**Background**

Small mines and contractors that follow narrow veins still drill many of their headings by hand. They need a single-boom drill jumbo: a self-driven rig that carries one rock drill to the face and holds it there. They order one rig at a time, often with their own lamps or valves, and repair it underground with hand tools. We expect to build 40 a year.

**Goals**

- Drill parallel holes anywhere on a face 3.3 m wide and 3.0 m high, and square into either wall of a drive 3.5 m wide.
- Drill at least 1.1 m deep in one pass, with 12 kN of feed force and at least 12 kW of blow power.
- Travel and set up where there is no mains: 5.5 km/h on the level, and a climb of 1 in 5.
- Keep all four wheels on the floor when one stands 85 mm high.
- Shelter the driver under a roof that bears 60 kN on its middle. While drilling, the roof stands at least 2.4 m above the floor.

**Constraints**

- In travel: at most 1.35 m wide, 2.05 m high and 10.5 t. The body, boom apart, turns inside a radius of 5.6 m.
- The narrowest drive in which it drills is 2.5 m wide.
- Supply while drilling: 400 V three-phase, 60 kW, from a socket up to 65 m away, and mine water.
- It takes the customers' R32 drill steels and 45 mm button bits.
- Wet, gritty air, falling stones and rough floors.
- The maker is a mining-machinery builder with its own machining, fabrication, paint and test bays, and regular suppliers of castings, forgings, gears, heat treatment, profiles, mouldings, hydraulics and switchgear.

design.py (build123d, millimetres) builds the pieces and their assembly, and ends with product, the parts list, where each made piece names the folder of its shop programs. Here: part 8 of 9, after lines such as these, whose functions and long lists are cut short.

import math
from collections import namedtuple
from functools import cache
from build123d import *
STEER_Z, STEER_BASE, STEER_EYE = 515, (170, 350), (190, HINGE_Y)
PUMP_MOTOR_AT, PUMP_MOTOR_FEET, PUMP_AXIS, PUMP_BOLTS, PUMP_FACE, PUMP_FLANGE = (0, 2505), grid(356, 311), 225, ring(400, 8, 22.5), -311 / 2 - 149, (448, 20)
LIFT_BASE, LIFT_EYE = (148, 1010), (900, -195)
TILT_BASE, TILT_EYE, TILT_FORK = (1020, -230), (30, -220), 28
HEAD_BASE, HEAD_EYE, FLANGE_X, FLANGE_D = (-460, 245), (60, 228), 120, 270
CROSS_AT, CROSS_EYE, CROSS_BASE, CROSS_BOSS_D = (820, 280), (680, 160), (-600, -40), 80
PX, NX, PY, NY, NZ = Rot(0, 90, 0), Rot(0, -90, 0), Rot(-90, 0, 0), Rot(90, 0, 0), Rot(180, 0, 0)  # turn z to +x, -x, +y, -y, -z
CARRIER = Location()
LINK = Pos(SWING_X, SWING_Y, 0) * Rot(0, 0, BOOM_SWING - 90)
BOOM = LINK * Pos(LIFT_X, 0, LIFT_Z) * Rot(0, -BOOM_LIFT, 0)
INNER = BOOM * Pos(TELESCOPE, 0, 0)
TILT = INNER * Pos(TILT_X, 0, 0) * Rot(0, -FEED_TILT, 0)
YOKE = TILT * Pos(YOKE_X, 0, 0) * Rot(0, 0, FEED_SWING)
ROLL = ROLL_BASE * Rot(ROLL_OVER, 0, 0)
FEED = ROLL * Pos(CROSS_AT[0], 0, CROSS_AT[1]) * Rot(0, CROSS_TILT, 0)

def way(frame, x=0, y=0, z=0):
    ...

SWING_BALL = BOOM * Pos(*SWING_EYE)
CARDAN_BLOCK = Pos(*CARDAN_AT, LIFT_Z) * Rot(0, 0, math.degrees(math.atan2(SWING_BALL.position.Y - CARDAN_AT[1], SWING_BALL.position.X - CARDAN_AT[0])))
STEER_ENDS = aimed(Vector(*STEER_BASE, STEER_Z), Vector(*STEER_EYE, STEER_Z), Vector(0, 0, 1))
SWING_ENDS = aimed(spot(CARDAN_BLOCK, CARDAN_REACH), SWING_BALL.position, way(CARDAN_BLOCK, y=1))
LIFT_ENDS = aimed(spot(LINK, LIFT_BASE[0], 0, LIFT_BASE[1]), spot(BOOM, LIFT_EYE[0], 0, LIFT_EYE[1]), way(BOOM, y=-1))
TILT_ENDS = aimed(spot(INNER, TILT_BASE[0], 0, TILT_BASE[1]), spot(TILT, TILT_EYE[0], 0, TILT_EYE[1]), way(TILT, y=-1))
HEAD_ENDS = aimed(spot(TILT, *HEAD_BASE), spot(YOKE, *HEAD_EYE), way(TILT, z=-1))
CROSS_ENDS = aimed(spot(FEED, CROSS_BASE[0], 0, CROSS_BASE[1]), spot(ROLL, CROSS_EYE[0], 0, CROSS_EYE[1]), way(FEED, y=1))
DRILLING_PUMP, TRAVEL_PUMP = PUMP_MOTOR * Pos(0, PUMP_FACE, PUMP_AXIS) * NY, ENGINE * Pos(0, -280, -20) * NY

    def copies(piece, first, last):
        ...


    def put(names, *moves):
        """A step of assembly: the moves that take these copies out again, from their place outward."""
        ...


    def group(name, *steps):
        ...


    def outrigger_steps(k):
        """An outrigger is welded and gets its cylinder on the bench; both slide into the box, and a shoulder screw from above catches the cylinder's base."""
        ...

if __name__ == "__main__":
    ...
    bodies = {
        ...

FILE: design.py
        "rear frame": [
            "Pin 35x96-2", "Circlip 35-3", "Circlip 35-4", "Rear belly-1", "Rear side-1", "Rear side-2", "Tail belly-1", "Skid plate-1", "Rear wall-1", "Axle hanger-1",
            "Axle hanger-2", "Post sleeve-1", "Post sleeve-2", "Hinge fork-1", "Hinge fork-2", "Steering eye lug-1", "Steering eye lug-2", *copies("Pod floor", 1, 3),
            "Pod front-1", "Pod front-2", "Pod side-1", "Pod side-2", "Rear deck-1", "Body bulkhead-1", "Bumper-1", "Battery shelf-1", "Pump shelf-1", "Skirt-1",
            "Skirt-2", "Wheel arch-1", "Wheel arch-2", "Rear mudguard-1", "Rear mudguard-2", "Reel wall-1", "Bay back-1", "Bay side-1", *copies("Weld nut", 1, 36),
            "Engine bay wall-1", "Tank gusset-1", "Tank floor-1", "Tank side-1", "Tank inner side-1", "Suction stub-1", "Tank socket-1", "Tank end-1", "Tank back-1",
            "Tank lid-1", "Cabinet shell-1", "Mounting plate-1", "Cabinet frame-1", "Cabinet top-1", "Cable transit-1", "Axle pin-1", *copies("Keeper", 1, 3),
            *copies("Bolt M12x25", 1, 10), *copies("Grease nipple", 1, 3), "Grease nipple-10", "Hinge pin-1", "Hinge pin-2", *copies("Bolt M16x45", 33, 36), "Battery-1",
            "Battery-2", *copies("Bolt M10x20", 1, 21), "Bolt M10x20-34", "Bolt M10x20-35", "Battery isolator-1", *copies("Bolt M8x16", 1, 46), "Reel motor-1",
            "Slip ring stator-1", "Pump motor-1", "Drilling pump-1", *copies("Bolt M16x60", 1, 8), *copies("Nut M16", 1, 8), "Diesel engine-1", "Travel pump-1", "Water pump-1", "Compressor-1",
            "Oil cooler-1", "Pressure filter-1", "Return filter-1", "Filler cap-1", "Filler cap-2", *copies("Contactor", 1, 3), "Main breaker-1", "Transformer-1",
            "Earth lug-1", "Earth lug-3", "Bolt M8x12-1", "Bolt M8x12-3", "Cabinet door-1", "Bay door-1", *copies("Bolt M8x20", 3, 22), "Top cover-1", "Loom grommet-1",
            "Loom grommet-2", "Hood top-1", "Hood long side-1", "Hood short side-1", "Hood back-1", *copies("Grille", 1, 4), "Work lamp-1", "Work lamp-2",
            "Control floor-1", "Control shell-1", "Control side-1", "Control frame-1", "Control top-1", "Relay unit-1", "Control panel-1", "Panel meter-1",
            "Panel meter-2", *copies("Push button", 1, 6), "Stop button-1", *copies("Washer 8", 1, 4), "Shank lubricator-1", "Fire bottle-1", "Canopy barrel-1", "Seat-1",
            *copies("Bolt M12x40", 9, 35), "Rear jack web-1", "Rear jack web-2", "Rear jack cap-1", "Rear jack cap-2", "Rear jack barrel-1", "Rear jack barrel-2",
            "Pod back-1", "Pod back-2", "Port plug-1", *copies("Bolt M10x25", 1, 14), "Steering pump-1", "Foot plate-1", "Toe guard-1", "Driving valve-1",
            "Hose grommet-1", *copies("Panel nut", 1, 10), "Motor starter-1", "Motor starter-2", "Breaker handle-1", "Door gasket-1", "Hose nipple-1", "Hose nipple-2",
            "Suction stub-2", "Drain stub-1", "Air cooler-1", "Fairlead mast-1", "Fairlead frame-1", *copies("Bolt M12x30", 8, 11), *copies("Door spacer", 1, 12),
        ],
        "rear axle": [
            "Big bush-5", "Big bush-6", "Axle flange-1", "Axle flange-2", "Axle web-1", "Axle web-2", "Axle boss-1", "Axle end-1", "Axle end-2", "Wheel motor-3",
            "Wheel motor-4", *copies("Bolt M16x45", 17, 32),
        ],
        "front left wheel": ["Wheel hub-1", "Rim-1", "Tyre-1", *copies("Nut M20", 1, 8)],
        "front right wheel": ["Wheel hub-2", "Rim-2", "Tyre-2", *copies("Nut M20", 9, 16)],
        "rear left wheel": ["Wheel hub-3", "Rim-3", "Tyre-3", *copies("Nut M20", 17, 24)],
        "rear right wheel": ["Wheel hub-4", "Rim-4", "Tyre-4", *copies("Nut M20", 25, 32)],
        "left outrigger": [
            "Outrigger beam-1", "Jack floor-1", "Jack sleeve-1", "Outrigger lug-1", "Jack wall-1", "Jack cap-1", "Outrigger rod-1", "Pin 20x70-1", "Circlip 20-1",
            "Circlip 20-2", "Jack barrel-1", *copies("Bolt M12x40", 1, 4),
        ],
        "right outrigger": [
            "Outrigger beam-2", "Jack floor-2", "Jack sleeve-2", "Outrigger lug-2", "Jack wall-2", "Jack cap-2", "Outrigger rod-2", "Pin 20x70-2", "Circlip 20-3",
            "Circlip 20-4", "Jack barrel-2", *copies("Bolt M12x40", 5, 8),
        ],
        "left jack": ["Jack rod-1", "Jack foot-1"],
        "right jack": ["Jack rod-2", "Jack foot-2"],
        "left rear jack": ["Rear jack rod-1", "Jack foot-3"],
        "right rear jack": ["Rear jack rod-2", "Jack foot-4"],
        "reel": [
            "Reel hub-1", "Slip ring rotor-1", "Reel drum-1", "Reel web-1", "Reel flange-1", "Reel flange-2", *copies("Bolt M12x30", 1, 7), "Trailing cable-1",
            "Cable clamp-1", "Bolt M8x20-1", "Bolt M8x20-2",
        ],
        **{f"fairlead roller {k}": [f"Fairlead roller-{k}"] for k in range(1, 5)},
        "canopy": [
            "Work lamp-5", "Lock nut M12-3", "Canopy rod-1", "Roof-1", "Canopy lug-1", "Canopy lug-2", "Canopy post-1", "Canopy post-2", "Roof rib-1", "Roof rib-2",
            "Roof brow-1", "Roof side-1", "Roof side-2", "Roof back-1", "Lamp pad-1", "Pin 25x86-1", "Circlip 25-1", "Circlip 25-2",
            "Roof rib-3", "Roof rib-4",
        ],
        "swing link": [
            "Big bush-7", "Big bush-8", "Keeper-4", "Bolt M12x25-11", "Bolt M12x25-12", "Grease nipple-4", "Grease nipple-11", "Swing boss-1", *copies("Link rib", 1, 3),
            "Link cheek-1", "Link cheek-2", "Lift pin-1", "Pin 50x263-1", "Circlip 50-1", "Circlip 50-2",
        ],
        "boom": [
            "Big bush-9", "Big bush-10", "Circlip 25-5", "Circlip 25-6", "Boom flange-1", "Boom flange-2", "Boom side-1", "Boom side-2", "Lift boss-1", "Root doubler-1",
            "Boom wear frame-1", "Boom collar-1", "Lift saddle-1", "Lift saddle-2", "Swing eye lug-1", "Swing eye lug-2", "Swing eye guard-1", "Hose hoop-1",
            "Hose hoop-2", "Telescope barrel-1", "Pin 25x198-1", *copies("Boom pad", 1, 4), *copies("Pad shim", 1, 4), *copies("Bolt M8x30", 1, 8), "Flow valve-1",
            "Bolt M10x35-1", "Bolt M10x35-2", "Circlip 50-3", "Circlip 50-4", "Pin 50x248-1", "Swing ball-1", "Pin 40x102-1", "Circlip 40-1", "Circlip 40-2",
            "Grease nipple-12", "Grease nipple-13",
        ],
        "inner boom": [
            "Circlip 35-5", "Circlip 35-6", "Keeper-7", "Bolt M12x25-17", "Bolt M12x25-18", "Grease nipple-16", "Circlip 25-3", "Circlip 25-4",
            "Hose hoop-3", "Inner tube-1", "Head cheek-1", "Head cheek-2", "Eye spacer-1", "Eye spacer-2", "Head top-1", *copies("Boom puck", 1, 4), "Telescope rod-1",
            "Pin 25x174-1", "Tilt pin-1", "Pin 35x174-1",
            "Head ear-1", "Head ear-2",
        ],
        "lift barrel": ["Lift barrel-1"],
        "lift rod": ["Lift rod-1"],
        "swing barrel": ["Swing barrel-1", "Circlip 40-3", "Circlip 40-4", "Pin 40x158-1", "Grease nipple-14"],
        "swing rod": ["Swing rod-1"],
        "cardan": ["Cardan block-1", "Cardan bush-1", "Long bush-1", "Long bush-2", "Grease nipple-15"],
        "tilt link": [
            "Circlip 35-7", "Circlip 35-8", "Circlip 35-11", "Circlip 35-12", "Tilt boss-1", "Tilt side-1", "Tilt side-2", "Tilt core-1", "Tilt rib-1", "Tilt rib-2",
            "Yoke boss-1", "Guard web-1", "Guard plate-1", "Guard plate-2", "Tilt bush-1", "Tilt bush-2", "Head bush-1", "Head bush-2", "Pin 35x120-1", "Pin 35x184-1", "Grease nipple-17",
            "Grease nipple-19", "Guard doubler-1",
            "Grease nipple-6",
        ],
        "tilt barrel": ["Tilt barrel-1"],
        "tilt rod": ["Tilt rod-1"],
        "yoke": [
            "Circlip 35-9", "Circlip 35-10", "Keeper-8", "Bolt M12x25-19", "Bolt M12x25-20", "Grease nipple-7", "Grease nipple-18", "Yoke flange-1", "Yoke crank-1",
            "Yoke crank-2", "Yoke plate-1", "Yoke plate-2", "Yoke pin-1", "Pin 35x106-1", "Dowel 20x40-1", "Dowel 20x40-2", "Roll-over shaft-1",
            *copies("Cap screw M12x55", 1, 12),
        ],
        "feed swing barrel": ["Feed swing barrel-1"],
        "feed swing rod": ["Feed swing rod-1"],
        "roll-over": [
            "Circlip 35-15", "Circlip 35-16", "Head bush-3", "Head bush-4", "Dowel 20x40-3", "Dowel 20x40-4", "Roll-over housing-1", "Bracket flange-1", "Bracket cheek-1",
            "Bracket cheek-2", "Cross boss-1", "Roll bulkhead-1", *copies("Bulkhead union", 1, 6), *copies("Thin nut M20", 1, 6), *copies("Bolt M16x50", 1, 6),
            "Pin 35x144-1", "Grease nipple-21",
            *copies("Hose end", 1, 12),
        ],
        "cradle": [
            "Circlip 35-13", "Circlip 35-14", "Keeper-9", "Bolt M12x25-21", "Bolt M12x25-22", "Grease nipple-8", "Grease nipple-20", "Pin 35x184-2", "Cradle tube-1",
            "Cradle lug-1", "Cradle lug-2", "Cradle tail lug-1", "Cradle tail lug-2", "Holder seat-1", "Holder seat-2", "Extension barrel-1", "Pin 20x154-1",
            "Circlip 20-5", "Circlip 20-6", "Cross pin-1", *copies("Set screw M8x40", 9, 16), *copies("Nut M8", 9, 16), *copies("Short holder", 3, 6),
            *copies("Short pad", 3, 6), *copies("Bolt M12x40", 40, 47),
        ],
        "feed beam": [
            "Lock nut M12-4", *copies("Bulkhead union", 7, 12), *copies("Thin nut M20", 7, 12), "Extension rod-1", "Circlip 20-7", "Circlip 20-8", "Feed beam-1",
            *copies("Rail strip", 1, 4), "Carriage stop-1", "Bolt M10x45-1", "Bolt M10x45-2", "Extension foot-1", "Extension lug-1", "Extension lug-2",
            *copies("Cap screw M12x35", 1, 6), "Feed rod-1", "Tail plate-1", *copies("Bolt M10x40", 1, 8), "Lock nut M20-1", "Rope stop-1", "Guide bush-2",
            *copies("Bolt M10x16", 1, 6), "Nose plate-1", "Nose box-1", "Nose box-2", "Nose front-1", "Nose spigot-1", "Rope terminal-1", "Nut M12-1", "Nose pad-1",
            "Pin 20x70-3", "Shelf stem-1", "Hose shelf-1", "Feed bulkhead-1", *copies("Shelf rib", 1, 3), *copies("Bolt M10x90", 1, 3), "Bolt M10x25-19", "Bolt M10x25-20",
            "Spray nozzle-1", "Spray nozzle-2", "Nose lug-1",
            *copies("Hose end", 13, 24),
        ],
        "cross barrel": ["Cross barrel-1"],
        "cross rod": ["Cross rod-1"],
        "feed barrel": [
            "Feed barrel-1", "Rear sheave axle-1", "Front sheave axle-1", "Cover post-1", "Cover post-2", "Sheave cover-1", "Bolt M16x80-1", "Bolt M10x80-1",
            "Bolt M10x80-2", "Bundle arm-1", "Bolt M10x25-15", "Bolt M10x25-16", "Set screw M8x16-1", "Sheave race-1", "Sheave race-2",
        ],

        "carriage": [
            *copies("Cap screw M12x35", 7, 16), "Rope stop-2", "Rope stop-3", "Carriage plate-1", "Rope anchor-1", "Long holder-1", "Long holder-2", "Long pad-1",
            "Long pad-2", *copies("Bolt M12x45", 1, 8), *copies("Set screw M8x40", 1, 4), *copies("Nut M8", 1, 4), "Tow roller-1", "Tow roller-2", "Gear housing-1",
            "Needle cup 25-1", "Bearing shim-1", "Bearing cup-1", "Bearing cup-2", "Idler axle-1", "Needle cage 30-1", "Needle cage 30-2", "Gear cover-1",
            "Needle cup 40-1", "Rotation motor-1", "Stop ring-1", "Flushing housing-1", "Flushing head-1", *copies("O-ring 71x3", 1, 8), "Water seal-1", "Water seal-2",
            "Front head-1", "Front bush-1", *copies("Cap screw M12x110", 1, 4), "Front guide-1", "Front seal-1", "Drill cylinder-1", "Cylinder liner-1",
            *copies("Large expander", 1, 3), *copies("Small expander", 1, 7), "O-ring 18x2-1", *copies("O-ring 16x2", 1, 3), "Tail guide-1", "Tail seal-1",
            "Back head-1", "Valve plug-1", "Valve plug-2", *copies("Stud M16x655", 1, 4), *copies("Lock nut M16", 1, 4), "Breather-1", "Accumulator-1", "Accumulator-2",
            *copies("Port plug", 2, 4), "Bolt M10x25-17", "Bolt M10x25-18", *copies("Hose nipple", 3, 6), "O-ring 20x2-1", *copies("O-ring 12x2", 1, 3), "Damper stop-1",
            "Dowel 10x80-1", "Dowel 10x80-2",
            "Valve expander-1", "O-ring 22x2-1", "O-ring 32x2-1", "O-ring 32x2-2",
        ],
        "rear sheave": ["Sheave-1", "Sheave bearing-1"],
        "front sheave": ["Sheave-2", "Sheave bearing-2"],
        "middle guide": [
            "Bolt M8x20-23", "Bolt M8x20-24", *copies("Set screw M8x40", 5, 8), *copies("Nut M8", 5, 8), "Guide saddle-1", "Guide ring-1", "Guide bush-1", "Circlip 55-1",
            "Short holder-1", "Short holder-2", "Short pad-1", "Short pad-2", "Tow bar-1", *copies("Bolt M12x40", 36, 39),
        ],
        "pinion": ["Needle cage 25-1", "Pinion-1", "Needle cage 40-1", "Rotation shaft-1"],
        "chuck": ["Bearing cone-1", "Bearing cone-2", "Chuck gear-1"],
        "idler": ["Idler gear-1", "Needle cup 30-1", "Needle cup 30-2"],
        "drill string": ["Shank adapter-1", "Coupling sleeve-1", "Drill steel-1", "Button bit-1"],
        "recoil damper": ["Thrust sleeve-1", "O-ring 65x3-1", "O-ring 71x3-9"],
        "impact piston": ["Impact piston-1"],
        "valve spool": ["Valve spool-1"],
    }
    welds = {
        "Front side-1": ["Front belly-1"],
        "Front side-2": ["Front belly-1"],
        "Steering base lug-1": ["Front side-1"],
        "Steering base lug-2": ["Front side-1"],
        "Front wall-1": ["Front belly-1", "Front side-1", "Front side-2"],
        "Hinge tongue-1": ["Front wall-1"],
        "Hinge tongue-2": ["Front wall-1"],
        "Hinge boss-1": ["Hinge tongue-1"],
        "Hinge boss-2": ["Hinge tongue-2"],
        "Jack beam face-1": ["Front belly-1", "Front side-1", "Front side-2"],
        "Jack beam pan-1": ["Jack beam face-1"],
        "Jack floor-1": ["Outrigger beam-1"],
        "Jack sleeve-1": ["Outrigger beam-1", "Jack floor-1"],
        "Outrigger lug-1": ["Jack sleeve-1"],
        "Jack floor-2": ["Outrigger beam-2"],
        "Jack sleeve-2": ["Outrigger beam-2", "Jack floor-2"],
        "Outrigger lug-2": ["Jack sleeve-2"],
        "Jack beam saddle-1": ["Jack beam face-1"],
        "Jack wall-1": ["Jack floor-1"],
        "Jack wall-2": ["Jack floor-2"],
        "Jack beam divider-1": ["Jack beam pan-1"],
        "Jack beam guide-1": ["Jack beam divider-1", "Jack beam face-1"],
        "Jack beam face-2": ["Jack beam saddle-1", "Jack beam pan-1", "Jack beam guide-1"],
        "Jack cap-1": ["Jack sleeve-1", "Jack wall-1"],
        "Jack cap-2": ["Jack sleeve-2", "Jack wall-2"],
        "Front deck-1": ["Front side-1", "Front side-2"],
        "Brow plate-1": ["Front side-1", "Front side-2", "Front deck-1"],
        "Front lid-1": ["Front wall-1", "Front side-1", "Front side-2"],
        "Support back-1": ["Front deck-1"],
        "Support gusset-1": ["Support back-1", "Front deck-1"],
        "Support gusset-2": ["Support back-1", "Front deck-1"],
        "Support rib-1": ["Support back-1", "Support gusset-1", "Support gusset-2"],
        "Shelf post-1": ["Front deck-1", "Support back-1"],
        "Shelf post-2": ["Front deck-1", "Support back-1"],
        "Swing shelf-1": ["Support back-1", "Shelf post-2", "Shelf post-1"],
        "Swing shelf-2": ["Support back-1"],
        "Cardan lug-1": ["Support back-1"],
        "Cardan lug-2": ["Support back-1"],
        "Lamp bar-1": ["Support rib-1", "Support gusset-2", "Support gusset-1"],
        "Lamp bracket-1": ["Lamp bar-1"],
        "Lamp bracket-2": ["Lamp bar-1"],
        "Console plate-1": ["Lamp bar-1", "Console wing-1", "Console wing-2"],
        "Hose guard-1": ["Lamp bar-1"],
        "Front mudguard-1": ["Front side-1", "Support back-1", "Front deck-1"],
        "Front mudguard-2": ["Front side-2", "Support back-1", "Front deck-1"],
        "Rear side-1": ["Rear belly-1"],
        "Rear side-2": ["Rear belly-1"],
        "Tail belly-1": ["Rear side-1", "Rear side-2"],
        "Skid plate-1": ["Rear side-1", "Rear side-2"],
        "Rear wall-1": ["Rear side-2", "Rear side-1", "Rear belly-1"],
        "Axle hanger-1": ["Rear side-2", "Rear side-1", "Tail belly-1"],
        "Axle hanger-2": ["Rear side-1", "Rear side-2", "Rear belly-1"],
        "Post sleeve-1": ["Rear belly-1"],
        "Post sleeve-2": ["Rear belly-1"],
        "Hinge fork-1": ["Rear wall-1", "Rear side-1", "Rear side-2"],
        "Hinge fork-2": ["Rear wall-1", "Rear side-1", "Rear side-2"],
        "Steering eye lug-1": ["Rear wall-1", "Rear side-1"],
        "Steering eye lug-2": ["Rear wall-1", "Rear side-1"],
        "Pod floor-1": ["Rear side-1"],
        "Pod floor-3": ["Rear side-2"],
        "Pod front-1": ["Pod floor-1", "Rear side-1"],
        "Pod front-2": ["Pod floor-3", "Rear side-2"],
        "Pod back-1": ["Pod floor-1", "Rear side-1"],
        "Pod back-2": ["Pod floor-3", "Rear side-2"],
        "Pod side-1": ["Pod floor-1", "Pod front-1", "Pod back-1"],
        "Pod side-2": ["Pod floor-3", "Pod front-2", "Pod back-2"],
        "Rear deck-1": ["Rear side-2", "Rear side-1", "Axle hanger-2", "Rear wall-1", "Pod front-1", "Pod side-1", "Pod back-1", "Pod front-2", "Pod side-2", "Pod back-2"],
        "Pod floor-2": ["Rear side-2", "Pod front-2", "Pod side-2", "Pod back-2"],  # once the fuel tank over it is welded all round and leak-tested
        "Body bulkhead-1": ["Post sleeve-2", "Post sleeve-1", "Rear deck-1"],
        "Toe guard-1": ["Foot plate-1"],
        "Bumper-1": ["Rear side-2", "Rear side-1"],
        "Fairlead mast-1": ["Bumper-1"],
        "Battery shelf-1": ["Rear side-1", "Bumper-1"],
        "Pump shelf-1": ["Rear side-2", "Bumper-1"],
        "Skirt-1": ["Battery shelf-1", "Bumper-1"],
        "Skirt-2": ["Pump shelf-1", "Bumper-1"],
        "Rear jack web-1": ["Rear side-1", "Battery shelf-1", "Skirt-1"],
        "Rear jack web-2": ["Rear side-2", "Pump shelf-1", "Skirt-2"],
        "Rear jack cap-1": ["Rear side-1", "Rear jack web-1", "Skirt-1"],
        "Rear jack cap-2": ["Rear side-2", "Rear jack web-2", "Skirt-2"],
        "Wheel arch-1": ["Rear deck-1", "Body bulkhead-1"],
        "Wheel arch-2": ["Rear deck-1", "Body bulkhead-1"],
        "Rear mudguard-1": ["Wheel arch-1", "Battery shelf-1", "Skirt-1", "Body bulkhead-1"],
        "Rear mudguard-2": ["Wheel arch-2", "Pump shelf-1", "Skirt-2", "Body bulkhead-1"],
        "Reel wall-1": ["Rear deck-1", "Rear side-1", "Rear mudguard-1", "Wheel arch-1"],
        "Bay back-1": ["Reel wall-1"],
        "Bay side-1": ["Bay back-1", "Rear mudguard-1", "Body bulkhead-1"],
        "Weld nut-1": ["Bay side-1"],
        "Weld nut-2": ["Bay side-1"],
        "Weld nut-3": ["Bay side-1"],
        "Weld nut-4": ["Bay side-1"],
        "Engine bay wall-1": ["Reel wall-1"],
        "Tank gusset-1": ["Rear mudguard-2", "Skirt-2"],
        "Tank side-1": ["Tank floor-1", "Body bulkhead-1"],
        "Tank inner side-1": ["Tank floor-1", "Body bulkhead-1"],
        "Suction stub-1": ["Tank inner side-1"],
        "Tank socket-1": ["Tank inner side-1"],
        "Tank end-1": ["Tank inner side-1", "Tank side-1", "Tank floor-1", "Body bulkhead-1"],
        "Tank back-1": ["Tank inner side-1", "Tank side-1", "Tank floor-1"],
        "Suction stub-2": ["Tank back-1"],
        "Drain stub-1": ["Tank back-1"],
        "Tank lid-1": ["Tank side-1", "Tank inner side-1", "Tank back-1", "Tank end-1", "Body bulkhead-1"],
        "Tank floor-1": ["Rear mudguard-2"],
        "Cabinet shell-1": ["Rear deck-1", "Body bulkhead-1"],
        "Mounting plate-1": ["Cabinet shell-1"],
        "Cabinet frame-1": ["Body bulkhead-1", "Cabinet shell-1", "Rear deck-1"],
        "Weld nut-5": ["Cabinet frame-1"],
        "Weld nut-6": ["Cabinet frame-1"],
        "Weld nut-7": ["Cabinet frame-1"],
        "Weld nut-8": ["Cabinet frame-1"],
        "Cabinet top-1": ["Cabinet shell-1", "Cabinet frame-1", "Body bulkhead-1"],
        "Axle web-1": ["Axle flange-1"],
        "Axle web-2": ["Axle flange-1"],
        "Axle boss-1": ["Axle web-2", "Axle web-1"],
        "Axle flange-2": ["Axle web-1", "Axle web-2"],
        "Axle end-1": ["Axle web-1", "Axle web-2", "Axle flange-2", "Axle flange-1"],
        "Axle end-2": ["Axle web-1", "Axle web-2", "Axle flange-2", "Axle flange-1"],
        "Reel web-1": ["Reel drum-1"],
        "Reel flange-1": ["Reel drum-1"],
        "Reel flange-2": ["Reel drum-1"],
        "Hood long side-1": ["Hood top-1"],
        "Hood short side-1": ["Hood top-1"],
        "Hood back-1": ["Hood top-1", "Hood short side-1", "Hood long side-1"],
        "Weld nut-17": ["Hood short side-1"],
        "Weld nut-18": ["Hood short side-1"],
        "Weld nut-19": ["Hood short side-1"],
        "Weld nut-20": ["Hood short side-1"],
        "Weld nut-21": ["Hood long side-1"],
        "Weld nut-22": ["Hood long side-1"],
        "Weld nut-23": ["Hood long side-1"],
        "Weld nut-24": ["Hood long side-1"],
        "Weld nut-25": ["Hood back-1"],
        "Weld nut-26": ["Hood back-1"],
        "Weld nut-27": ["Hood back-1"],
        "Weld nut-28": ["Hood back-1"],
        "Weld nut-29": ["Hood back-1"],
        "Weld nut-30": ["Hood back-1"],
        "Weld nut-31": ["Hood back-1"],
        "Weld nut-32": ["Hood back-1"],
        "Control shell-1": ["Control floor-1"],
        "Control side-1": ["Control shell-1", "Control floor-1"],
        "Control frame-1": ["Control shell-1", "Control side-1", "Control floor-1"],
        "Weld nut-33": ["Control frame-1"],
        "Weld nut-34": ["Control frame-1"],
        "Weld nut-35": ["Control frame-1"],
        "Weld nut-36": ["Control frame-1"],
        "Control top-1": ["Control shell-1", "Control frame-1", "Control side-1"],
        "Canopy lug-1": ["Roof-1"],
        "Canopy lug-2": ["Roof-1"],
        "Canopy post-1": ["Roof-1"],
        "Canopy post-2": ["Roof-1"],
        "Roof rib-1": ["Roof-1", "Canopy post-1"],
        "Roof rib-2": ["Roof-1", "Canopy post-1"],
        "Roof rib-3": ["Roof-1", "Canopy post-2"],
        "Roof rib-4": ["Roof-1", "Canopy post-2"],
        "Roof brow-1": ["Roof-1", *copies("Roof rib", 1, 4)],
        "Roof side-1": ["Roof-1"],
        "Roof side-2": ["Roof-1"],
        "Roof back-1": ["Roof-1", "Roof side-2", "Roof side-1", *copies("Roof rib", 1, 4)],
        "Lamp pad-1": ["Roof brow-1"],
        "Link rib-1": ["Swing boss-1"],
        "Link rib-2": ["Swing boss-1"],
        "Link rib-3": ["Swing boss-1"],
        "Link cheek-1": ["Link rib-2", "Link rib-1", "Link rib-3"],
        "Link cheek-2": ["Link rib-3", "Link rib-1", "Link rib-2"],
        "Boom side-1": ["Boom flange-1"],
        "Boom side-2": ["Boom flange-1"],
        "Lift boss-1": ["Boom side-2", "Boom side-1"],
        "Boom flange-2": ["Boom side-2", "Boom side-1"],
        "Root doubler-1": ["Boom flange-2"],
        "Boom wear frame-1": ["Boom flange-2"],
        "Boom collar-1": ["Boom side-1", "Boom side-2", "Boom flange-2", "Boom flange-1"],
        "Lift saddle-1": ["Boom side-1"],
        "Lift saddle-2": ["Boom side-2"],
        "Swing eye lug-1": ["Boom side-1"],
        "Swing eye lug-2": ["Boom side-1"],
        "Swing eye guard-1": ["Swing eye lug-1", "Swing eye lug-2", "Boom side-1"],
        "Hose hoop-1": ["Boom side-2"],
        "Hose hoop-2": ["Boom side-2"],
        "Head cheek-1": ["Inner tube-1"],
        "Head cheek-2": ["Inner tube-1"],
        "Eye spacer-1": ["Head cheek-1"],
        "Eye spacer-2": ["Head cheek-2"],
        "Head ear-1": ["Head cheek-1"],
        "Head ear-2": ["Head cheek-2"],
        "Head top-1": ["Inner tube-1", "Head cheek-1", "Head cheek-2"],
        "Hose hoop-3": ["Head cheek-2"],
        "Tilt side-1": ["Tilt boss-1"],
        "Tilt side-2": ["Tilt boss-1"],
        "Tilt core-1": ["Tilt side-1"],
        "Tilt rib-1": ["Tilt core-1", "Tilt side-1", "Tilt side-2"],
        "Tilt rib-2": ["Tilt core-1", "Tilt side-2", "Tilt side-1"],
        "Yoke boss-1": ["Tilt rib-1", "Tilt rib-2"],
        "Guard web-1": ["Tilt rib-1", "Tilt rib-2", "Tilt core-1"],
        "Guard plate-1": ["Guard web-1", "Tilt rib-1"],
        "Guard plate-2": ["Guard web-1", "Tilt rib-2"],
        "Guard doubler-1": ["Guard plate-1"],
        "Yoke crank-1": ["Yoke flange-1"],
        "Yoke crank-2": ["Yoke flange-1"],
        "Yoke plate-1": ["Yoke flange-1"],
        "Yoke plate-2": ["Yoke flange-1"],
        "Bracket cheek-1": ["Bracket flange-1"],
        "Bracket cheek-2": ["Bracket flange-1"],
        "Cross boss-1": ["Bracket cheek-1", "Bracket cheek-2"],
        "Roll bulkhead-1": ["Bracket flange-1"],
        "Cradle lug-1": ["Cradle tube-1"],
        "Cradle lug-2": ["Cradle tube-1"],
        "Cradle tail lug-1": ["Cradle tube-1"],
        "Cradle tail lug-2": ["Cradle tube-1"],
        "Holder seat-1": ["Cradle tube-1"],
        "Holder seat-2": ["Cradle tube-1"],
        "Extension lug-1": ["Extension foot-1"],
        "Extension lug-2": ["Extension foot-1"],
        "Rope anchor-1": ["Carriage plate-1"],
        "Guide ring-1": ["Guide saddle-1"],
        "Nose box-1": ["Nose plate-1"],
        "Nose box-2": ["Nose plate-1"],
        "Nose front-1": ["Nose box-2", "Nose box-1"],
        "Nose spigot-1": ["Nose box-2"],
        "Nose lug-1": ["Nose plate-1"],
        "Feed bulkhead-1": ["Hose shelf-1"],
        "Shelf rib-1": ["Hose shelf-1"],
        "Shelf rib-2": ["Hose shelf-1"],
        "Shelf rib-3": ["Hose shelf-1"],
    }
    presses = [
        ("Big bush-1", "Hinge boss-1"), ("Big bush-2", "Hinge boss-1"), ("Big bush-3", "Hinge boss-2"), ("Big bush-4", "Hinge boss-2"), ("Big bush-5", "Axle boss-1"),
        ("Big bush-6", "Axle boss-1"), ("Big bush-7", "Swing boss-1"), ("Big bush-8", "Swing boss-1"), ("Big bush-9", "Lift boss-1"), ("Big bush-10", "Lift boss-1"),
        ("Tilt bush-1", "Tilt boss-1"), ("Tilt bush-2", "Tilt boss-1"), ("Head bush-1", "Yoke boss-1"), ("Head bush-2", "Yoke boss-1"), ("Dowel 20x40-1", "Roll-over shaft-1"),
        ("Dowel 20x40-2", "Roll-over shaft-1"), ("Dowel 20x40-3", "Roll-over housing-1"), ("Dowel 20x40-4", "Roll-over housing-1"), ("Head bush-3", "Cross boss-1"),
        ("Head bush-4", "Cross boss-1"), ("Needle cup 25-1", "Gear housing-1"), ("Bearing cup-1", "Gear housing-1"), ("Chuck gear-1", "Bearing cone-1"),
        ("Needle cup 30-1", "Idler gear-1"), ("Needle cup 30-2", "Idler gear-1"), ("Needle cup 40-1", "Damper stop-1"), ("Bearing cup-2", "Damper stop-1"),
        ("Front bush-1", "Front head-1"), ("Cylinder liner-1", "Drill cylinder-1"), ("Large expander-1", "Drill cylinder-1"),
        ("Large expander-2", "Drill cylinder-1"), ("Small expander-1", "Drill cylinder-1"), ("Large expander-3", "Back head-1"),
        ("Valve expander-1", "Back head-1"), ("Small expander-2", "Back head-1"), ("Bearing cone-2", "Chuck gear-1"),
        ("Cardan bush-1", "Cardan block-1"), ("Long bush-1", "Cardan block-1"), ("Long bush-2", "Cardan block-1"), ("Sheave bearing-1", "Sheave-1"), ("Sheave bearing-2", "Sheave-2"),
        ("Dowel 10x80-1", "Gear housing-1"), ("Dowel 10x80-2", "Gear housing-1"), ("Small expander-3", "Back head-1"), ("Small expander-4", "Drill cylinder-1"),
        ("Small expander-5", "Gear cover-1"), ("Small expander-6", "Drill cylinder-1"), ("Small expander-7", "Gear cover-1"), ("Cable transit-1", "Body bulkhead-1"),
    ]
    order = [
        group("front frame",
            group("front frame weldment",
                put("Front belly-1"),
                put("Front side-1", way(CARRIER, x=50)),
                put("Front side-2", way(CARRIER, x=-50)),
                put("Steering base lug-1", way(CARRIER, z=270)),
                put("Steering base lug-2", way(CARRIER, y=590)),
                put("Front wall-1", way(CARRIER, y=40)),
                put(["Hinge tongue-1", "Hinge tongue-2"], way(CARRIER, z=540)),
                put(["Hinge boss-1", "Hinge boss-2"], way(CARRIER, z=510)),
                put("Jack beam face-1", way(CARRIER, y=-30)),
                put("Jack beam pan-1", way(CARRIER, y=-20)),
                put("Jack beam divider-1", way(CARRIER, z=30)),
                put("Jack beam guide-1", way(CARRIER, y=-150)),
                put("Jack beam saddle-1", way(CARRIER, y=-150)),
                put("Jack beam face-2", way(CARRIER, y=-20)),
                put("Front deck-1", way(CARRIER, z=130)),
                put("Brow plate-1", Vector(0.0, -87.9, 255.3)),
                put("Front lid-1", way(CARRIER, z=90)),
                put("Support back-1", way(CARRIER, y=810)),
                put("Support gusset-1", way(CARRIER, x=50)),
                put("Support gusset-2", way(CARRIER, x=-50)),
                put("Support rib-1", way(CARRIER, z=40)),
                put("Shelf post-1", way(CARRIER, x=410)),
                put("Shelf post-2", way(CARRIER, x=-150)),
                put(["Swing shelf-1", "Swing shelf-2"], way(CARRIER, z=480)),
                put("Cardan lug-1", way(CARRIER, z=90)),
                put("Cardan lug-2", way(CARRIER, x=240)),
                put("Lamp bar-1", way(CARRIER, x=840)),
                put("Lamp bracket-1", way(CARRIER, x=60)),
                put("Lamp bracket-2", way(CARRIER, x=-60)),
                put("Console plate-1", way(CARRIER, z=20)),
                put(["Console wing-1", "Console wing-2"], way(CARRIER, z=20)),
                put("Hose guard-1", way(CARRIER, y=440)),
                put("Front mudguard-1", way(CARRIER, x=20)),
                put("Front mudguard-2", way(CARRIER, x=-20)),
            ),
            put("@front frame weldment"),
            put("Big bush-1", way(CARRIER, z=40), way(CARRIER, x=330)),
            put("Big bush-2", way(CARRIER, z=-70)),
            put("Big bush-3", way(CARRIER, z=50)),
            put("Big bush-4", way(CARRIER, z=-40), way(CARRIER, x=330)),
        ),
        put("@front frame"),
        put(["Steering barrel-1", "Steering rod-1"], way(STEER_ENDS[0], z=-20), way(STEER_ENDS[0], x=790)),
        put("Pin 35x96-1", way(CARRIER, z=110), way(CARRIER, y=-1010)),
        put("Circlip 35-1", way(CARRIER, z=12)),
        put("Circlip 35-2", way(CARRIER, z=-12)),
        put("Grease nipple-9", way(Pos(*STEER_BASE, STEER_Z), z=12)),
        group("rear unit",
            group("rear frame weldment",
                put("Rear belly-1"),
                put("Rear side-1", way(CARRIER, x=50)),
                put("Rear side-2", way(CARRIER, x=-50)),
                put("Tail belly-1", way(CARRIER, z=-20)),
                put("Skid plate-1", Vector(-0.0, 11.9, -38.2)),
                put("Rear wall-1", way(CARRIER, y=-300)),
                put(["Axle hanger-1", "Axle hanger-2"], way(CARRIER, z=520)),
                put(["Post sleeve-1", "Post sleeve-2"], way(CARRIER, z=520)),
                put(["Hinge fork-1", "Hinge fork-2"], way(CARRIER, z=450)),
                put(["Steering eye lug-1", "Steering eye lug-2"], way(CARRIER, x=150)),
                put(["Pod floor-1", "Pod floor-3"], way(CARRIER, z=1190)),
                put(["Pod front-1", "Pod front-2"], way(CARRIER, y=-280)),
                put(["Pod back-1", "Pod back-2"], way(CARRIER, z=530)),
                put("Pod side-1", way(CARRIER, x=20)),
                put("Pod side-2", way(CARRIER, x=-20)),
                put("Rear deck-1", way(CARRIER, z=680)),
                put("Pod floor-2", way(CARRIER, z=-60)),
                put("Body bulkhead-1", way(CARRIER, y=2290)),
                put("Bumper-1", way(CARRIER, y=20)),
                put("Battery shelf-1", way(CARRIER, z=310)),
                put("Pump shelf-1", way(CARRIER, z=310)),
                put("Skirt-1", way(CARRIER, x=40)),
                put("Skirt-2", way(CARRIER, x=-40)),
                put(["Rear jack web-1", "Rear jack web-2"], way(CARRIER, z=300)),
                put(["Rear jack cap-1", "Rear jack cap-2"], way(CARRIER, z=60)),
                put("Wheel arch-1", way(CARRIER, x=360)),
                put("Wheel arch-2", way(CARRIER, x=-360)),
                put("Rear mudguard-1", way(CARRIER, x=350)),
                put("Rear mudguard-2", way(CARRIER, x=-350)),
                put("Reel wall-1", way(CARRIER, z=240)),
                put("Bay back-1", way(CARRIER, y=950)),
                put("Bay side-1", way(CARRIER, x=20)),
                put(copies("Weld nut", 1, 4), way(CARRIER, x=-1210)),
                put("Engine bay wall-1", way(CARRIER, y=760)),
                put("Tank gusset-1", way(CARRIER, x=-30)),
                group("oil tank",
                    put("Tank floor-1"),
                    put("Tank side-1", way(CARRIER, x=320)),
                    put("Tank inner side-1", way(CARRIER, x=20)),
                    put("Suction stub-1", way(CARRIER, x=20)),
                    put("Tank socket-1", way(CARRIER, x=20)),
                    put(["Tank end-1", "Tank back-1"], way(CARRIER, y=1040)),
                    put(["Suction stub-2", "Drain stub-1"], way(CARRIER, y=20)),
                    put("Tank lid-1", way(CARRIER, z=20)),
                ),
                put("@oil tank", way(CARRIER, z=450)),
                put("Cabinet shell-1", way(CARRIER, z=650)),
                put("Mounting plate-1", way(CARRIER, x=320)),
                put("Cabinet frame-1", way(CARRIER, x=20)),
                put(copies("Weld nut", 5, 16), way(CARRIER, x=-20), way(CARRIER, z=620)),
                put("Cabinet top-1", way(CARRIER, z=20)),
                put("Fairlead mast-1", way(CARRIER, z=20)),
            ),
            put("@rear frame weldment"),
            put("Hose nipple-1", way(CARRIER, x=20), way(CARRIER, y=80)),
            put("Hose nipple-2", way(CARRIER, x=40), way(CARRIER, y=-440)),
            put("Cable transit-1", way(CARRIER, y=20)),
            group("rear axle",
                group("axle weldment",
                    put("Axle flange-1"),
                    put("Axle web-1", way(CARRIER, y=20)),
                    put("Axle web-2", way(CARRIER, y=-20)),
                    put("Axle boss-1", way(CARRIER, y=320)),
                    put("Axle flange-2", way(CARRIER, z=30)),
                    put("Axle end-1", way(CARRIER, x=20)),
                    put("Axle end-2", way(CARRIER, x=-20)),
                ),
                put("@axle weldment"),
                put("Big bush-5", way(CARRIER, y=40)),
                put("Big bush-6", way(CARRIER, y=-40)),
            ),
            put("@rear axle", way(CARRIER, z=-410)),
            put("Axle pin-1", way(CARRIER, y=1300), way(CARRIER, z=360)),
            put("Keeper-1", way(CARRIER, z=20), way(CARRIER, y=900), way(CARRIER, z=290)),
            put("Bolt M12x25-1", way(CARRIER, y=900), way(CARRIER, z=290)),
            put("Bolt M12x25-2", way(CARRIER, y=900), way(CARRIER, z=290)),
            put("Grease nipple-1", way(CARRIER, y=-300)),
        ),
        put("@rear unit", way(CARRIER, x=920)),
        put("Hinge pin-1", way(CARRIER, z=570)),
        put("Keeper-2", way(CARRIER, y=20), way(CARRIER, x=660)),
        put("Bolt M12x25-3", way(CARRIER, z=40), way(CARRIER, x=660)),
        put("Bolt M12x25-4", way(CARRIER, z=40), way(CARRIER, x=600)),
        put("Grease nipple-2", way(CARRIER, z=430)),
        put("Hinge pin-2", way(CARRIER, z=140)),
        put("Keeper-3", way(CARRIER, y=20), way(CARRIER, z=30)),
        put(["Bolt M12x25-5", "Bolt M12x25-6"], way(CARRIER, z=40)),
        put("Grease nipple-3", way(CARRIER, z=20)),
        put("Pin 35x96-2", way(CARRIER, z=330)),
        put("Circlip 35-3", way(CARRIER, z=12)),
        put("Circlip 35-4", way(CARRIER, z=-12)),
        put("Grease nipple-10", way(Pos(*STEER_EYE, STEER_Z), z=12)),
        put(["Wheel motor-1", "Wheel hub-1"], way(CARRIER, x=220)),
        put(["Wheel motor-2", "Wheel hub-2"], way(CARRIER, x=-220)),
        put(["Wheel motor-3", "Wheel hub-3"], way(CARRIER, x=510)),
        put(["Wheel motor-4", "Wheel hub-4"], way(CARRIER, x=-510)),
        put(copies("Bolt M16x45", 1, 8), way(CARRIER, x=240)),
        put(copies("Bolt M16x45", 9, 16), way(CARRIER, x=-240)),
        put(copies("Bolt M16x45", 17, 24), way(CARRIER, x=330)),
        put(copies("Bolt M16x45", 25, 32), way(CARRIER, x=-330)),
        put(["Rim-1", "Tyre-1"], way(CARRIER, x=280)),
        put(["Rim-2", "Tyre-2"], way(CARRIER, x=-280)),
        put(["Rim-3", "Tyre-3"], way(CARRIER, x=280)),
        put(["Rim-4", "Tyre-4"], way(CARRIER, x=-280)),
        put(copies("Nut M20", 1, 8), way(CARRIER, x=140)),
        put(copies("Nut M20", 9, 16), way(CARRIER, x=-140)),
        put(copies("Nut M20", 17, 24), way(CARRIER, x=140)),
        put(copies("Nut M20", 25, 32), way(CARRIER, x=-140)),
        *outrigger_steps(1),
        *outrigger_steps(2),
        put(["Jack barrel-1", "Jack rod-1"], way(CARRIER, z=-920)),
        put(["Jack barrel-2", "Jack rod-2"], way(CARRIER, z=-920)),
        put(["Rear jack barrel-1", "Rear jack rod-1"], way(CARRIER, z=-750)),
        put(["Rear jack barrel-2", "Rear jack rod-2"], way(CARRIER, z=-750)),
        put(copies("Jack foot", 1, 4), way(CARRIER, z=-60)),
        put(copies("Bolt M12x40", 1, 8), way(CARRIER, z=50)),
        put(copies("Bolt M12x40", 9, 12), way(CARRIER, z=900)),
        put(copies("Bolt M12x40", 13, 16), way(CARRIER, z=50), way(CARRIER, y=120), way(CARRIER, z=850)),
        put(["Battery-1", "Battery-2"], way(CARRIER, z=930)),
        put(copies("Bolt M10x20", 1, 4), way(CARRIER, z=950)),
        put("Battery isolator-1", way(CARRIER, x=330)),
        put("Bolt M8x16-1", way(CARRIER, y=-20), way(CARRIER, z=580)),
        put("Bolt M8x16-2", way(CARRIER, y=-20), way(CARRIER, x=220)),
        put(["Reel motor-1", "Reel hub-1"], way(CARRIER, z=290)),
        put(["Slip ring stator-1", "Slip ring rotor-1"], way(CARRIER, x=350)),
        put(copies("Bolt M12x40", 17, 23), way(CARRIER, x=-890)),
        group("reel",
            put("Reel drum-1"),
            put("Reel web-1", way(CARRIER, x=180)),
            put("Reel flange-1", way(CARRIER, x=-20)),
            put("Reel flange-2", way(CARRIER, x=20)),
            put("Cable clamp-1", way(CARRIER, z=30), way(CARRIER, x=-150)),
            put(["Bolt M8x20-1", "Bolt M8x20-2"], way(CARRIER, x=200)),
        ),
        put("@reel", way(CARRIER, x=310)),
        put(copies("Bolt M12x30", 1, 7), way(CARRIER, x=210)),
        {"put": ["Trailing cable-1"], "in_place": "wound"},
        group("power pack",
            put("Pump motor-1"),
            put("Drilling pump-1", way(CARRIER, y=-20)),
            put(copies("Bolt M16x60", 1, 8), way(CARRIER, y=-420)),
            *(put(f"Nut M16-{k}", way(CARRIER, y=25), way(DRILLING_PUMP, u / 2, v / 2)) for k, (u, v) in enumerate(PUMP_BOLTS, 1)),
        ),
        put("@power pack", way(CARRIER, z=880)),
        put(copies("Bolt M16x45", 33, 34), way(CARRIER, z=48), way(CARRIER, x=-45)),
        put(copies("Bolt M16x45", 35, 36), way(CARRIER, z=48), way(CARRIER, x=45)),
        group("diesel set",
            put("Diesel engine-1"),
            put("Travel pump-1", way(CARRIER, y=-20)),
            put(copies("Bolt M12x40", 24, 27), way(CARRIER, y=-340)),
            put("Steering pump-1", way(CARRIER, y=-40)),
            put(["Bolt M10x25-1", "Bolt M10x25-2"], way(CARRIER, y=-160)),
        ),
        put("@diesel set", way(CARRIER, z=780)),
        put(copies("Bolt M12x40", 28, 31), way(CARRIER, z=480)),
        put("Water pump-1", way(CARRIER, z=930)),
        put("Compressor-1", way(CARRIER, z=720)),
        put(copies("Bolt M10x25", 3, 10), way(CARRIER, z=730)),
        put("Air cooler-1", way(CARRIER, x=180)),
        put(copies("Bolt M8x16", 3, 6), way(CARRIER, y=420)),
        put("Oil cooler-1", way(CARRIER, z=450)),
        put("Pressure filter-1", way(CARRIER, z=450)),
        put(copies("Bolt M10x20", 5, 10), way(CARRIER, z=460)),
        put("Return filter-1", way(CARRIER, z=310)),
        put(["Bolt M10x20-11", "Bolt M10x20-12"], way(CARRIER, z=110)),
        put(["Filler cap-1", "Filler cap-2"], way(CARRIER, z=670)),
        put("Port plug-1", way(CARRIER, y=-30)),
        put([*copies("Contactor", 1, 3), "Motor starter-1", "Motor starter-2"], way(CARRIER, x=310)),
        put("Breaker handle-1", way(CARRIER, z=90)),
        put("Panel nut-1", way(CARRIER, z=-90), way(CARRIER, x=260)),
        put("Main breaker-1", way(CARRIER, z=-20), way(CARRIER, x=310)),
        put("Transformer-1", way(CARRIER, z=36), way(CARRIER, x=310)),
        put(copies("Bolt M8x16", 7, 20), way(CARRIER, x=320)),
        put("Earth lug-1", way(CARRIER, x=310)),
        put(["Earth lug-2", "Earth lug-3"], way(CARRIER, z=710)),
        put("Bolt M8x12-1", way(CARRIER, x=320)),
        put(["Bolt M8x12-2", "Bolt M8x12-3"], way(CARRIER, z=720)),
        put("Door gasket-1", way(CARRIER, x=20)),
        put(copies("Door spacer", 1, 12), way(CARRIER, x=20)),
        put("Cabinet door-1", way(CARRIER, x=20)),
        put("Bay door-1", way(CARRIER, x=20)),
        put(copies("Bolt M8x20", 3, 18), way(CARRIER, x=40)),
        put("Top cover-1", way(CARRIER, z=240)),
        put(copies("Bolt M10x20", 13, 16), way(CARRIER, z=250)),
        put("Loom grommet-1", way(CARRIER, z=20)),
        put("Hose grommet-1", way(CARRIER, z=20)),
        group("engine hood",
            put("Hood top-1"),
            put("Hood long side-1", way(CARRIER, x=1210)),
            put("Hood short side-1", way(CARRIER, x=20)),
            put("Hood back-1", way(CARRIER, y=20)),
            put("Weld nut-17", way(CARRIER, x=-20), way(CARRIER, y=-150)),
            put("Weld nut-18", way(CARRIER, x=-20), way(CARRIER, y=-740)),
            put("Weld nut-19", way(CARRIER, x=-20), way(CARRIER, y=-560)),
            put("Weld nut-20", way(CARRIER, x=-20), way(CARRIER, y=-1150)),
            put("Weld nut-21", way(CARRIER, x=20), way(CARRIER, y=-1150)),
            put("Weld nut-22", way(CARRIER, x=20), way(CARRIER, y=-1150)),
            put("Weld nut-23", way(CARRIER, x=20), way(CARRIER, y=-740)),
            put("Weld nut-24", way(CARRIER, x=20), way(CARRIER, y=-740)),
            put(copies("Weld nut", 25, 32), way(CARRIER, y=-1250)),
        ),
        put("@engine hood", way(CARRIER, z=960)),
        put(copies("Bolt M10x20", 17, 19), way(CARRIER, x=-40)),
        put(["Bolt M10x20-20", "Bolt M10x20-21"], way(CARRIER, x=40)),
        put("Grille-1", way(CARRIER, x=20)),
        put("Grille-2", way(CARRIER, x=-20)),
        put(["Grille-3", "Grille-4"], way(CARRIER, y=110)),
        put(copies("Bolt M8x16", 21, 24), way(CARRIER, x=30)),
        put(copies("Bolt M8x16", 25, 28), way(CARRIER, x=-30)),
        put(copies("Bolt M8x16", 29, 36), way(CARRIER, y=120)),
        put(["Work lamp-1", "Work lamp-2"], way(CARRIER, z=40), way(CARRIER, y=120)),
        put(["Fairlead frame-1", *copies("Fairlead roller", 1, 4)], way(CARRIER, y=80)),
        put(copies("Bolt M12x30", 8, 11), way(CARRIER, y=200)),
        group("control box",
            group("control box shell",
                put("Control floor-1"),
                put("Control shell-1", way(CARRIER, z=20)),
                put("Control side-1", way(CARRIER, x=-60)),
                put("Control frame-1", way(CARRIER, y=-20)),
                put("Weld nut-33", way(CARRIER, y=20), way(CARRIER, z=400)),
                put("Weld nut-34", way(CARRIER, y=20), way(CARRIER, z=40)),
                put("Weld nut-35", way(CARRIER, y=20), way(CARRIER, z=400)),
                put("Weld nut-36", way(CARRIER, y=20), way(CARRIER, z=40)),
                put("Control top-1", way(CARRIER, z=20)),
            ),
            put("@control box shell"),
            put("Loom grommet-2", way(CARRIER, z=-20)),
            put("Relay unit-1", way(CARRIER, z=40), way(CARRIER, y=-210)),
            put("Bolt M8x16-37", way(CARRIER, z=70), way(CARRIER, y=-60)),
            put("Bolt M8x16-38", way(CARRIER, z=160), way(CARRIER, y=-210)),
            group("control panel",
                put("Control panel-1"),
                put(["Panel meter-1", "Panel meter-2"], way(CARRIER, y=-60)),
                put(copies("Push button", 1, 6), way(CARRIER, y=-40)),
                put("Stop button-1", way(CARRIER, y=-40)),
                put(copies("Panel nut", 2, 10), way(CARRIER, y=40)),
            ),
            put("@control panel", way(CARRIER, y=-40)),
            put(copies("Bolt M8x16", 39, 42), way(CARRIER, y=-30)),
        ),
        put("@control box", way(CARRIER, z=20)),
        put(copies("Washer 8", 1, 4), way(CARRIER, z=420)),
        put(copies("Bolt M8x20", 19, 22), way(CARRIER, z=440)),
        put("Shank lubricator-1", way(CARRIER, z=20)),
        put("Fire bottle-1", way(CARRIER, z=360)),
        put(copies("Bolt M8x16", 43, 46), way(CARRIER, z=440)),
        put(["Drilling valve-1", "Drilling valve-2"], way(CARRIER, z=230)),
        put("Boom valve-1", way(CARRIER, z=230)),
        put("Tramming valve-1", way(CARRIER, z=230)),
        put(copies("Bolt M10x20", 22, 33), way(CARRIER, z=240)),
        put(["Gauge-1", "Gauge-2"], way(CARRIER, z=230)),
        put("Stop button-2", way(CARRIER, z=200)),
        put("Panel nut-11", way(CARRIER, z=-20), way(CARRIER, y=-60)),
        put(["Work lamp-3", "Work lamp-4"], way(CARRIER, z=40)),
        put("Lock nut M12-1", way(CARRIER, z=-20), way(CARRIER, x=70)),
        put("Lock nut M12-2", way(CARRIER, z=-20), way(CARRIER, x=1170)),
        put(["Canopy barrel-1", "Canopy rod-1"], way(CARRIER, z=1020)),
        put(copies("Bolt M12x40", 32, 35), way(CARRIER, z=970)),
        group("foot plate",
            put("Foot plate-1"),
            put("Toe guard-1", way(CARRIER, z=20)),
        ),
        put("@foot plate", way(CARRIER, z=60), way(CARRIER, x=-1100)),
        put(copies("Bolt M10x25", 11, 14), way(CARRIER, z=60)),
        put("Driving valve-1", way(CARRIER, z=60)),
        put(["Bolt M10x20-34", "Bolt M10x20-35"], way(CARRIER, z=400)),
        put("Seat-1", way(CARRIER, z=1240)),
        put(copies("Bolt M12x25", 7, 10), way(CARRIER, z=680)),
        group("canopy",
            put("Roof-1"),
            put("Canopy lug-1", way(CARRIER, y=130)),
            put("Canopy lug-2", way(CARRIER, y=-1310)),
            put(["Canopy post-1", "Canopy post-2"], way(CARRIER, z=-20)),
            put(["Roof rib-1", "Roof rib-3"], way(CARRIER, x=20), way(CARRIER, z=-250)),
            put(["Roof rib-2", "Roof rib-4"], way(CARRIER, x=-20), way(CARRIER, z=-250)),
            put("Roof brow-1", way(CARRIER, z=-230)),
            put("Roof side-1", way(CARRIER, x=-20)),
            put("Roof side-2", way(CARRIER, x=20)),
            put("Roof back-1", way(CARRIER, y=20)),
            put("Lamp pad-1", way(CARRIER, z=-180)),
        ),
        put("@canopy", way(CARRIER, z=1530)),
        put("Pin 25x86-1", way(CARRIER, y=-1370)),
        put("Circlip 25-1", way(CARRIER, y=-12)),
        put("Circlip 25-2", way(CARRIER, y=12)),
        put("Work lamp-5", way(CARRIER, z=-40), way(CARRIER, x=-140)),
        put("Lock nut M12-3", way(CARRIER, z=20), way(CARRIER, y=230), way(CARRIER, z=-680)),
        group("boom unit",
            group("swing link",
                group("swing link weldment",
                    put("Swing boss-1"),
                    put("Link rib-1", way(CARRIER, z=200)),
                    put("Link rib-2", way(CARRIER, z=-140)),
                    put("Link rib-3", way(CARRIER, z=50)),
                    put("Link cheek-1", way(BOOM, y=20)),
                    put("Link cheek-2", way(BOOM, y=-20)),
                ),
                put("@swing link weldment"),
                put("Big bush-7", way(CARRIER, z=40)),
                put("Big bush-8", way(CARRIER, z=-70)),
            ),
            put("@swing link"),
            group("boom",
                group("outer boom",
                    put("Boom flange-1"),
                    put("Boom side-1", way(BOOM, y=20)),
                    put("Boom side-2", way(BOOM, y=-20)),
                    put("Lift boss-1", way(BOOM, y=200)),
                    put("Boom flange-2", way(BOOM, z=40)),
                    put("Root doubler-1", way(BOOM, z=20)),
                    put("Boom wear frame-1", way(BOOM, z=20)),
                    put("Boom collar-1", way(BOOM, x=20)),
                    put("Lift saddle-1", way(BOOM, y=20)),
                    put("Lift saddle-2", way(BOOM, y=-20)),
                    put("Swing eye lug-1", way(BOOM, z=60)),
                    put("Swing eye lug-2", way(BOOM, y=140)),
                    put("Swing eye guard-1", way(BOOM, z=140)),
                    put(["Hose hoop-1", "Hose hoop-2"], way(BOOM, z=190)),
                ),
                put("@outer boom"),
                put("Big bush-9", way(BOOM, y=50)),
                put("Big bush-10", way(BOOM, y=-50)),
                group("inner boom",
                    group("inner boom weldment",
                        put("Inner tube-1"),
                        put("Head cheek-1", way(BOOM, y=20)),
                        put("Head cheek-2", way(BOOM, y=-20)),
                        put("Head ear-1", way(BOOM, y=20)),
                        put("Head ear-2", way(BOOM, y=-20)),
                        put(["Eye spacer-1", "Eye spacer-2"], way(BOOM, z=120)),
                        put("Head top-1", way(BOOM, z=20)),
                        put("Hose hoop-3", way(BOOM, y=-40)),
                    ),
                    put("@inner boom weldment"),
                    put("Boom puck-1", way(BOOM, z=20)),
                    put("Boom puck-2", way(BOOM, y=-20)),
                    put("Boom puck-3", way(BOOM, z=-20)),
                    put("Boom puck-4", way(BOOM, y=20)),
                    put(["Telescope barrel-1", "Telescope rod-1"], way(BOOM, x=-1460)),
                    put("Pin 25x174-1", way(BOOM, y=180)),
                    put("Circlip 25-3", way(BOOM, y=12)),
                    put("Circlip 25-4", way(BOOM, y=-12)),
                ),
                put("@inner boom", way(BOOM, x=1290)),
                put("Pin 25x198-1", way(BOOM, y=210)),
                put("Circlip 25-5", way(BOOM, y=12)),
                put("Circlip 25-6", way(BOOM, y=-12)),
                put("Boom pad-1", way(BOOM, x=110), way(BOOM, z=60)),
                put("Boom pad-2", way(BOOM, x=110), way(BOOM, y=-60)),
                put("Boom pad-3", way(BOOM, x=930)),
                put("Boom pad-4", way(BOOM, x=110), way(BOOM, y=60)),
                put("Pad shim-1", way(BOOM, x=790)),
                put("Pad shim-2", way(BOOM, x=110), way(BOOM, y=-50)),
                put("Pad shim-3", way(BOOM, x=930)),
                put("Pad shim-4", way(BOOM, x=110), way(BOOM, y=50)),
                put(["Bolt M8x30-1", "Bolt M8x30-2"], way(BOOM, z=60)),
                put(["Bolt M8x30-3", "Bolt M8x30-4"], way(BOOM, y=-60)),
                put(["Bolt M8x30-5", "Bolt M8x30-6"], way(BOOM, z=-60)),
                put(["Bolt M8x30-7", "Bolt M8x30-8"], way(BOOM, y=60)),
                put("Flow valve-1", way(BOOM, y=20)),
                put(["Bolt M10x35-1", "Bolt M10x35-2"], way(BOOM, y=140)),
            ),
            put("@boom", way(BOOM, z=370)),
            put("Lift pin-1", way(BOOM, y=-260)),
            put("Keeper-4", way(CARRIER, z=-570)),
            put(["Bolt M12x25-11", "Bolt M12x25-12"], way(BOOM, y=-40)),
            put("Grease nipple-4", way(BOOM, y=-20)),
            put(["Lift barrel-1", "Lift rod-1"], way(LIFT_ENDS[0], z=160)),
            put("Pin 50x263-1", way(BOOM, y=270)),
            put("Circlip 50-1", way(BOOM, y=12)),
            put("Circlip 50-2", way(BOOM, y=-12)),
            put("Grease nipple-11", way(LINK * Pos(LIFT_BASE[0], 0, LIFT_BASE[1]) * PY, z=12)),
            put("Pin 50x248-1", way(BOOM, y=260)),
            put("Circlip 50-3", way(BOOM, y=12)),
            put("Circlip 50-4", way(BOOM, y=-12)),
            put("Grease nipple-12", way(BOOM * Pos(LIFT_EYE[0], 0, LIFT_EYE[1]) * PY, z=12)),
            put(["Swing barrel-1", "Swing rod-1", "Swing ball-1"], way(BOOM, y=120)),
            put("Pin 40x102-1", way(BOOM, z=130)),
            put("Circlip 40-1", way(BOOM, z=12)),
            put("Circlip 40-2", way(BOOM, z=-12)),
            put("Grease nipple-13", way(SWING_BALL, z=12)),
            group("cardan block",
                put("Cardan block-1"),
                put("Long bush-1", way(CARRIER, z=70)),
                put("Long bush-2", way(CARRIER, z=-70)),
                put("Cardan bush-1", way(CARDAN_BLOCK, y=90)),
            ),
            put("@cardan block", way(CARRIER, z=120)),
            put("Pin 40x158-1", way(CARDAN_BLOCK, y=150)),
            put("Circlip 40-3", way(CARDAN_BLOCK, y=12)),
            put("Circlip 40-4", way(CARDAN_BLOCK, y=-12)),
            put("Grease nipple-14", way(SWING_ENDS[0] * PY, z=12)),
        ),
        put("@boom unit", way(LINK, x=990)),
        put("Swing pin-1", way(CARRIER, z=520)),
        put("Keeper-5", way(CARRIER, y=20), way(CARRIER, z=670)),
        put(["Bolt M12x25-13", "Bolt M12x25-14"], way(CARRIER, z=690)),
        put("Grease nipple-5", way(CARRIER, z=20)),
        put("Cardan pin-1", way(CARRIER, z=320)),
        put("Keeper-6", way(CARRIER, y=20), way(CARRIER, z=670)),
        put(["Bolt M12x25-15", "Bolt M12x25-16"], way(CARRIER, z=690)),
        put("Grease nipple-15", way(CARDAN_BLOCK, y=20)),
        group("tilt link",
            group("tilt link weldment",
                put("Tilt boss-1"),
                put("Tilt side-1", way(BOOM, y=40)),
                put("Tilt side-2", way(BOOM, y=-40)),
                put("Tilt core-1", way(TILT, x=40)),
                put("Tilt rib-1", way(FEED, y=-40)),
                put("Tilt rib-2", way(FEED, y=230)),
                put("Yoke boss-1", way(FEED, y=-160)),
                put("Guard web-1", way(BOOM, y=20)),
                put("Guard plate-1", way(FEED, y=-20)),
                put("Guard plate-2", way(FEED, y=210)),
                put("Guard doubler-1", way(TILT, z=20)),
            ),
            put("@tilt link weldment"),
            put("Tilt bush-1", way(BOOM, y=330)),
            put("Tilt bush-2", way(BOOM, y=-70)),
            put("Head bush-1", way(FEED, y=-60)),
            put("Head bush-2", way(FEED, y=250)),
        ),
        put("@tilt link", way(TILT, x=600)),
        put("Tilt pin-1", way(BOOM, y=-180)),
        put("Keeper-7", way(BOOM, x=-20), way(BOOM, y=-40)),
        put(["Bolt M12x25-17", "Bolt M12x25-18"], way(BOOM, y=-40)),
        put("Grease nipple-6", way(TILT, z=40)),
        put(["Tilt barrel-1", "Tilt rod-1"], way(TILT_ENDS[0], z=110)),
        put("Pin 35x174-1", way(BOOM, y=180)),
        put("Circlip 35-5", way(BOOM, y=12)),
        put("Circlip 35-6", way(BOOM, y=-12)),

        put("Grease nipple-16", way(INNER * Pos(TILT_BASE[0], 0, TILT_BASE[1]) * PY, z=12)),
        put("Pin 35x120-1", way(BOOM, y=190)),
        put("Circlip 35-7", way(BOOM, y=12)),
        put("Circlip 35-8", way(BOOM, y=-12)),
        put("Grease nipple-17", way(TILT * Pos(TILT_EYE[0], 0, TILT_EYE[1]) * PY, z=12)),
        group("yoke",
            put("Yoke flange-1"),
            put("Yoke crank-1", way(FEED, y=-130)),
            put("Yoke crank-2", way(FEED, y=130)),
            put("Yoke plate-1", way(FEED, y=-70)),
            put("Yoke plate-2", way(FEED, y=70)),
        ),
        put("@yoke", way(YOKE, x=150)),
        put("Yoke pin-1", way(FEED, y=-220)),
        put("Keeper-8", way(YOKE, x=20), way(FEED, y=-20)),
        put(["Bolt M12x25-19", "Bolt M12x25-20"], way(FEED, y=-50)),
        put("Grease nipple-7", way(FEED, y=-20)),
        put(["Feed swing barrel-1", "Feed swing rod-1"], way(HEAD_ENDS[0], z=200)),
        put("Pin 35x106-1", way(FEED, y=-110)),
        put("Circlip 35-9", way(FEED, y=-12)),
        put("Circlip 35-10", way(FEED, y=12)),
        put("Grease nipple-18", way(YOKE * Pos(*HEAD_EYE, 0), z=12)),
        put("Pin 35x184-1", way(FEED, y=-280)),
        put("Circlip 35-11", way(FEED, y=-12)),
        put("Circlip 35-12", way(FEED, y=12)),
        put("Grease nipple-19", way(TILT * Pos(*HEAD_BASE, 0), z=12)),
        group("actuator",
            put(["Roll-over shaft-1", "Roll-over housing-1"]),
            put(["Dowel 20x40-1", "Dowel 20x40-2"], way(YOKE, x=-40)),
        ),
        put("@actuator", way(YOKE, x=40)),
        put(copies("Cap screw M12x55", 1, 5), way(YOKE, x=600)),
        put("Cap screw M12x55-6", way(YOKE, x=70), way(FEED, y=190)),
        put("Cap screw M12x55-7", way(YOKE, x=70), way(FEED, y=130)),
        put(copies("Cap screw M12x55", 8, 12), way(YOKE, x=600)),
        put(["Dowel 20x40-3", "Dowel 20x40-4"], way(YOKE, x=40)),
        group("feed bracket",
            group("feed bracket weldment",
                put("Bracket flange-1"),
                put("Bracket cheek-1", way(FEED, y=80)),
                put("Bracket cheek-2", way(FEED, y=-90)),
                put("Cross boss-1", way(FEED, y=150)),
                put("Roll bulkhead-1", way(YOKE, x=40)),
            ),
            put("@feed bracket weldment"),
            put("Head bush-3", way(FEED, y=60)),
            put("Head bush-4", way(FEED, y=-60)),
            put(copies("Bulkhead union", 1, 6), way(YOKE, x=60)),
            put(copies("Thin nut M20", 1, 6), way(YOKE, x=-50)),
            put(copies("Hose end", 1, 6), way(YOKE, x=30)),
            put(copies("Hose end", 7, 12), way(YOKE, x=-30)),
        ),
        put("@feed bracket", way(YOKE, x=70)),
        put(copies("Bolt M16x50", 1, 6), way(YOKE, x=350)),
        group("cradle",
            group("cradle weldment",
                put("Cradle tube-1"),
                put("Cradle lug-1", way(FEED, y=20)),
                put("Cradle lug-2", way(FEED, y=-20)),
                put("Cradle tail lug-1", way(FEED, y=20)),
                put("Cradle tail lug-2", way(FEED, y=-20)),
                put(["Holder seat-1", "Holder seat-2"], way(FEED, z=20)),
            ),
            put("@cradle weldment"),
            put(["Extension barrel-1", "Extension rod-1"], way(FEED, x=1490)),
            put("Pin 20x154-1", way(FEED, y=160)),
            put("Circlip 20-5", way(FEED, y=12)),
            put("Circlip 20-6", way(FEED, y=-12)),
        ),
        put("@cradle", way(FEED, x=1000)),
        put("Cross pin-1", way(FEED, y=-200)),
        put("Keeper-9", way(FEED, z=150)),
        put(["Bolt M12x25-21", "Bolt M12x25-22"], way(FEED, y=-40)),
        put("Grease nipple-8", way(FEED, y=-20)),
        put(["Cross barrel-1", "Cross rod-1"], way(CROSS_ENDS[0], x=-810)),
        put("Pin 35x184-2", way(FEED, y=190)),
        put("Circlip 35-13", way(FEED, y=12)),
        put("Circlip 35-14", way(FEED, y=-12)),
        put("Grease nipple-20", way(FEED * Pos(CROSS_BASE[0], 0, CROSS_BASE[1]) * PY, z=12)),
        put("Pin 35x144-1", way(FEED, y=150)),
        put("Circlip 35-15", way(FEED, y=12)),
        put("Circlip 35-16", way(FEED, y=-12)),
        put("Grease nipple-21", way(ROLL * Pos(CROSS_EYE[0], 0, CROSS_EYE[1]) * PY, z=12)),
        group("feed",
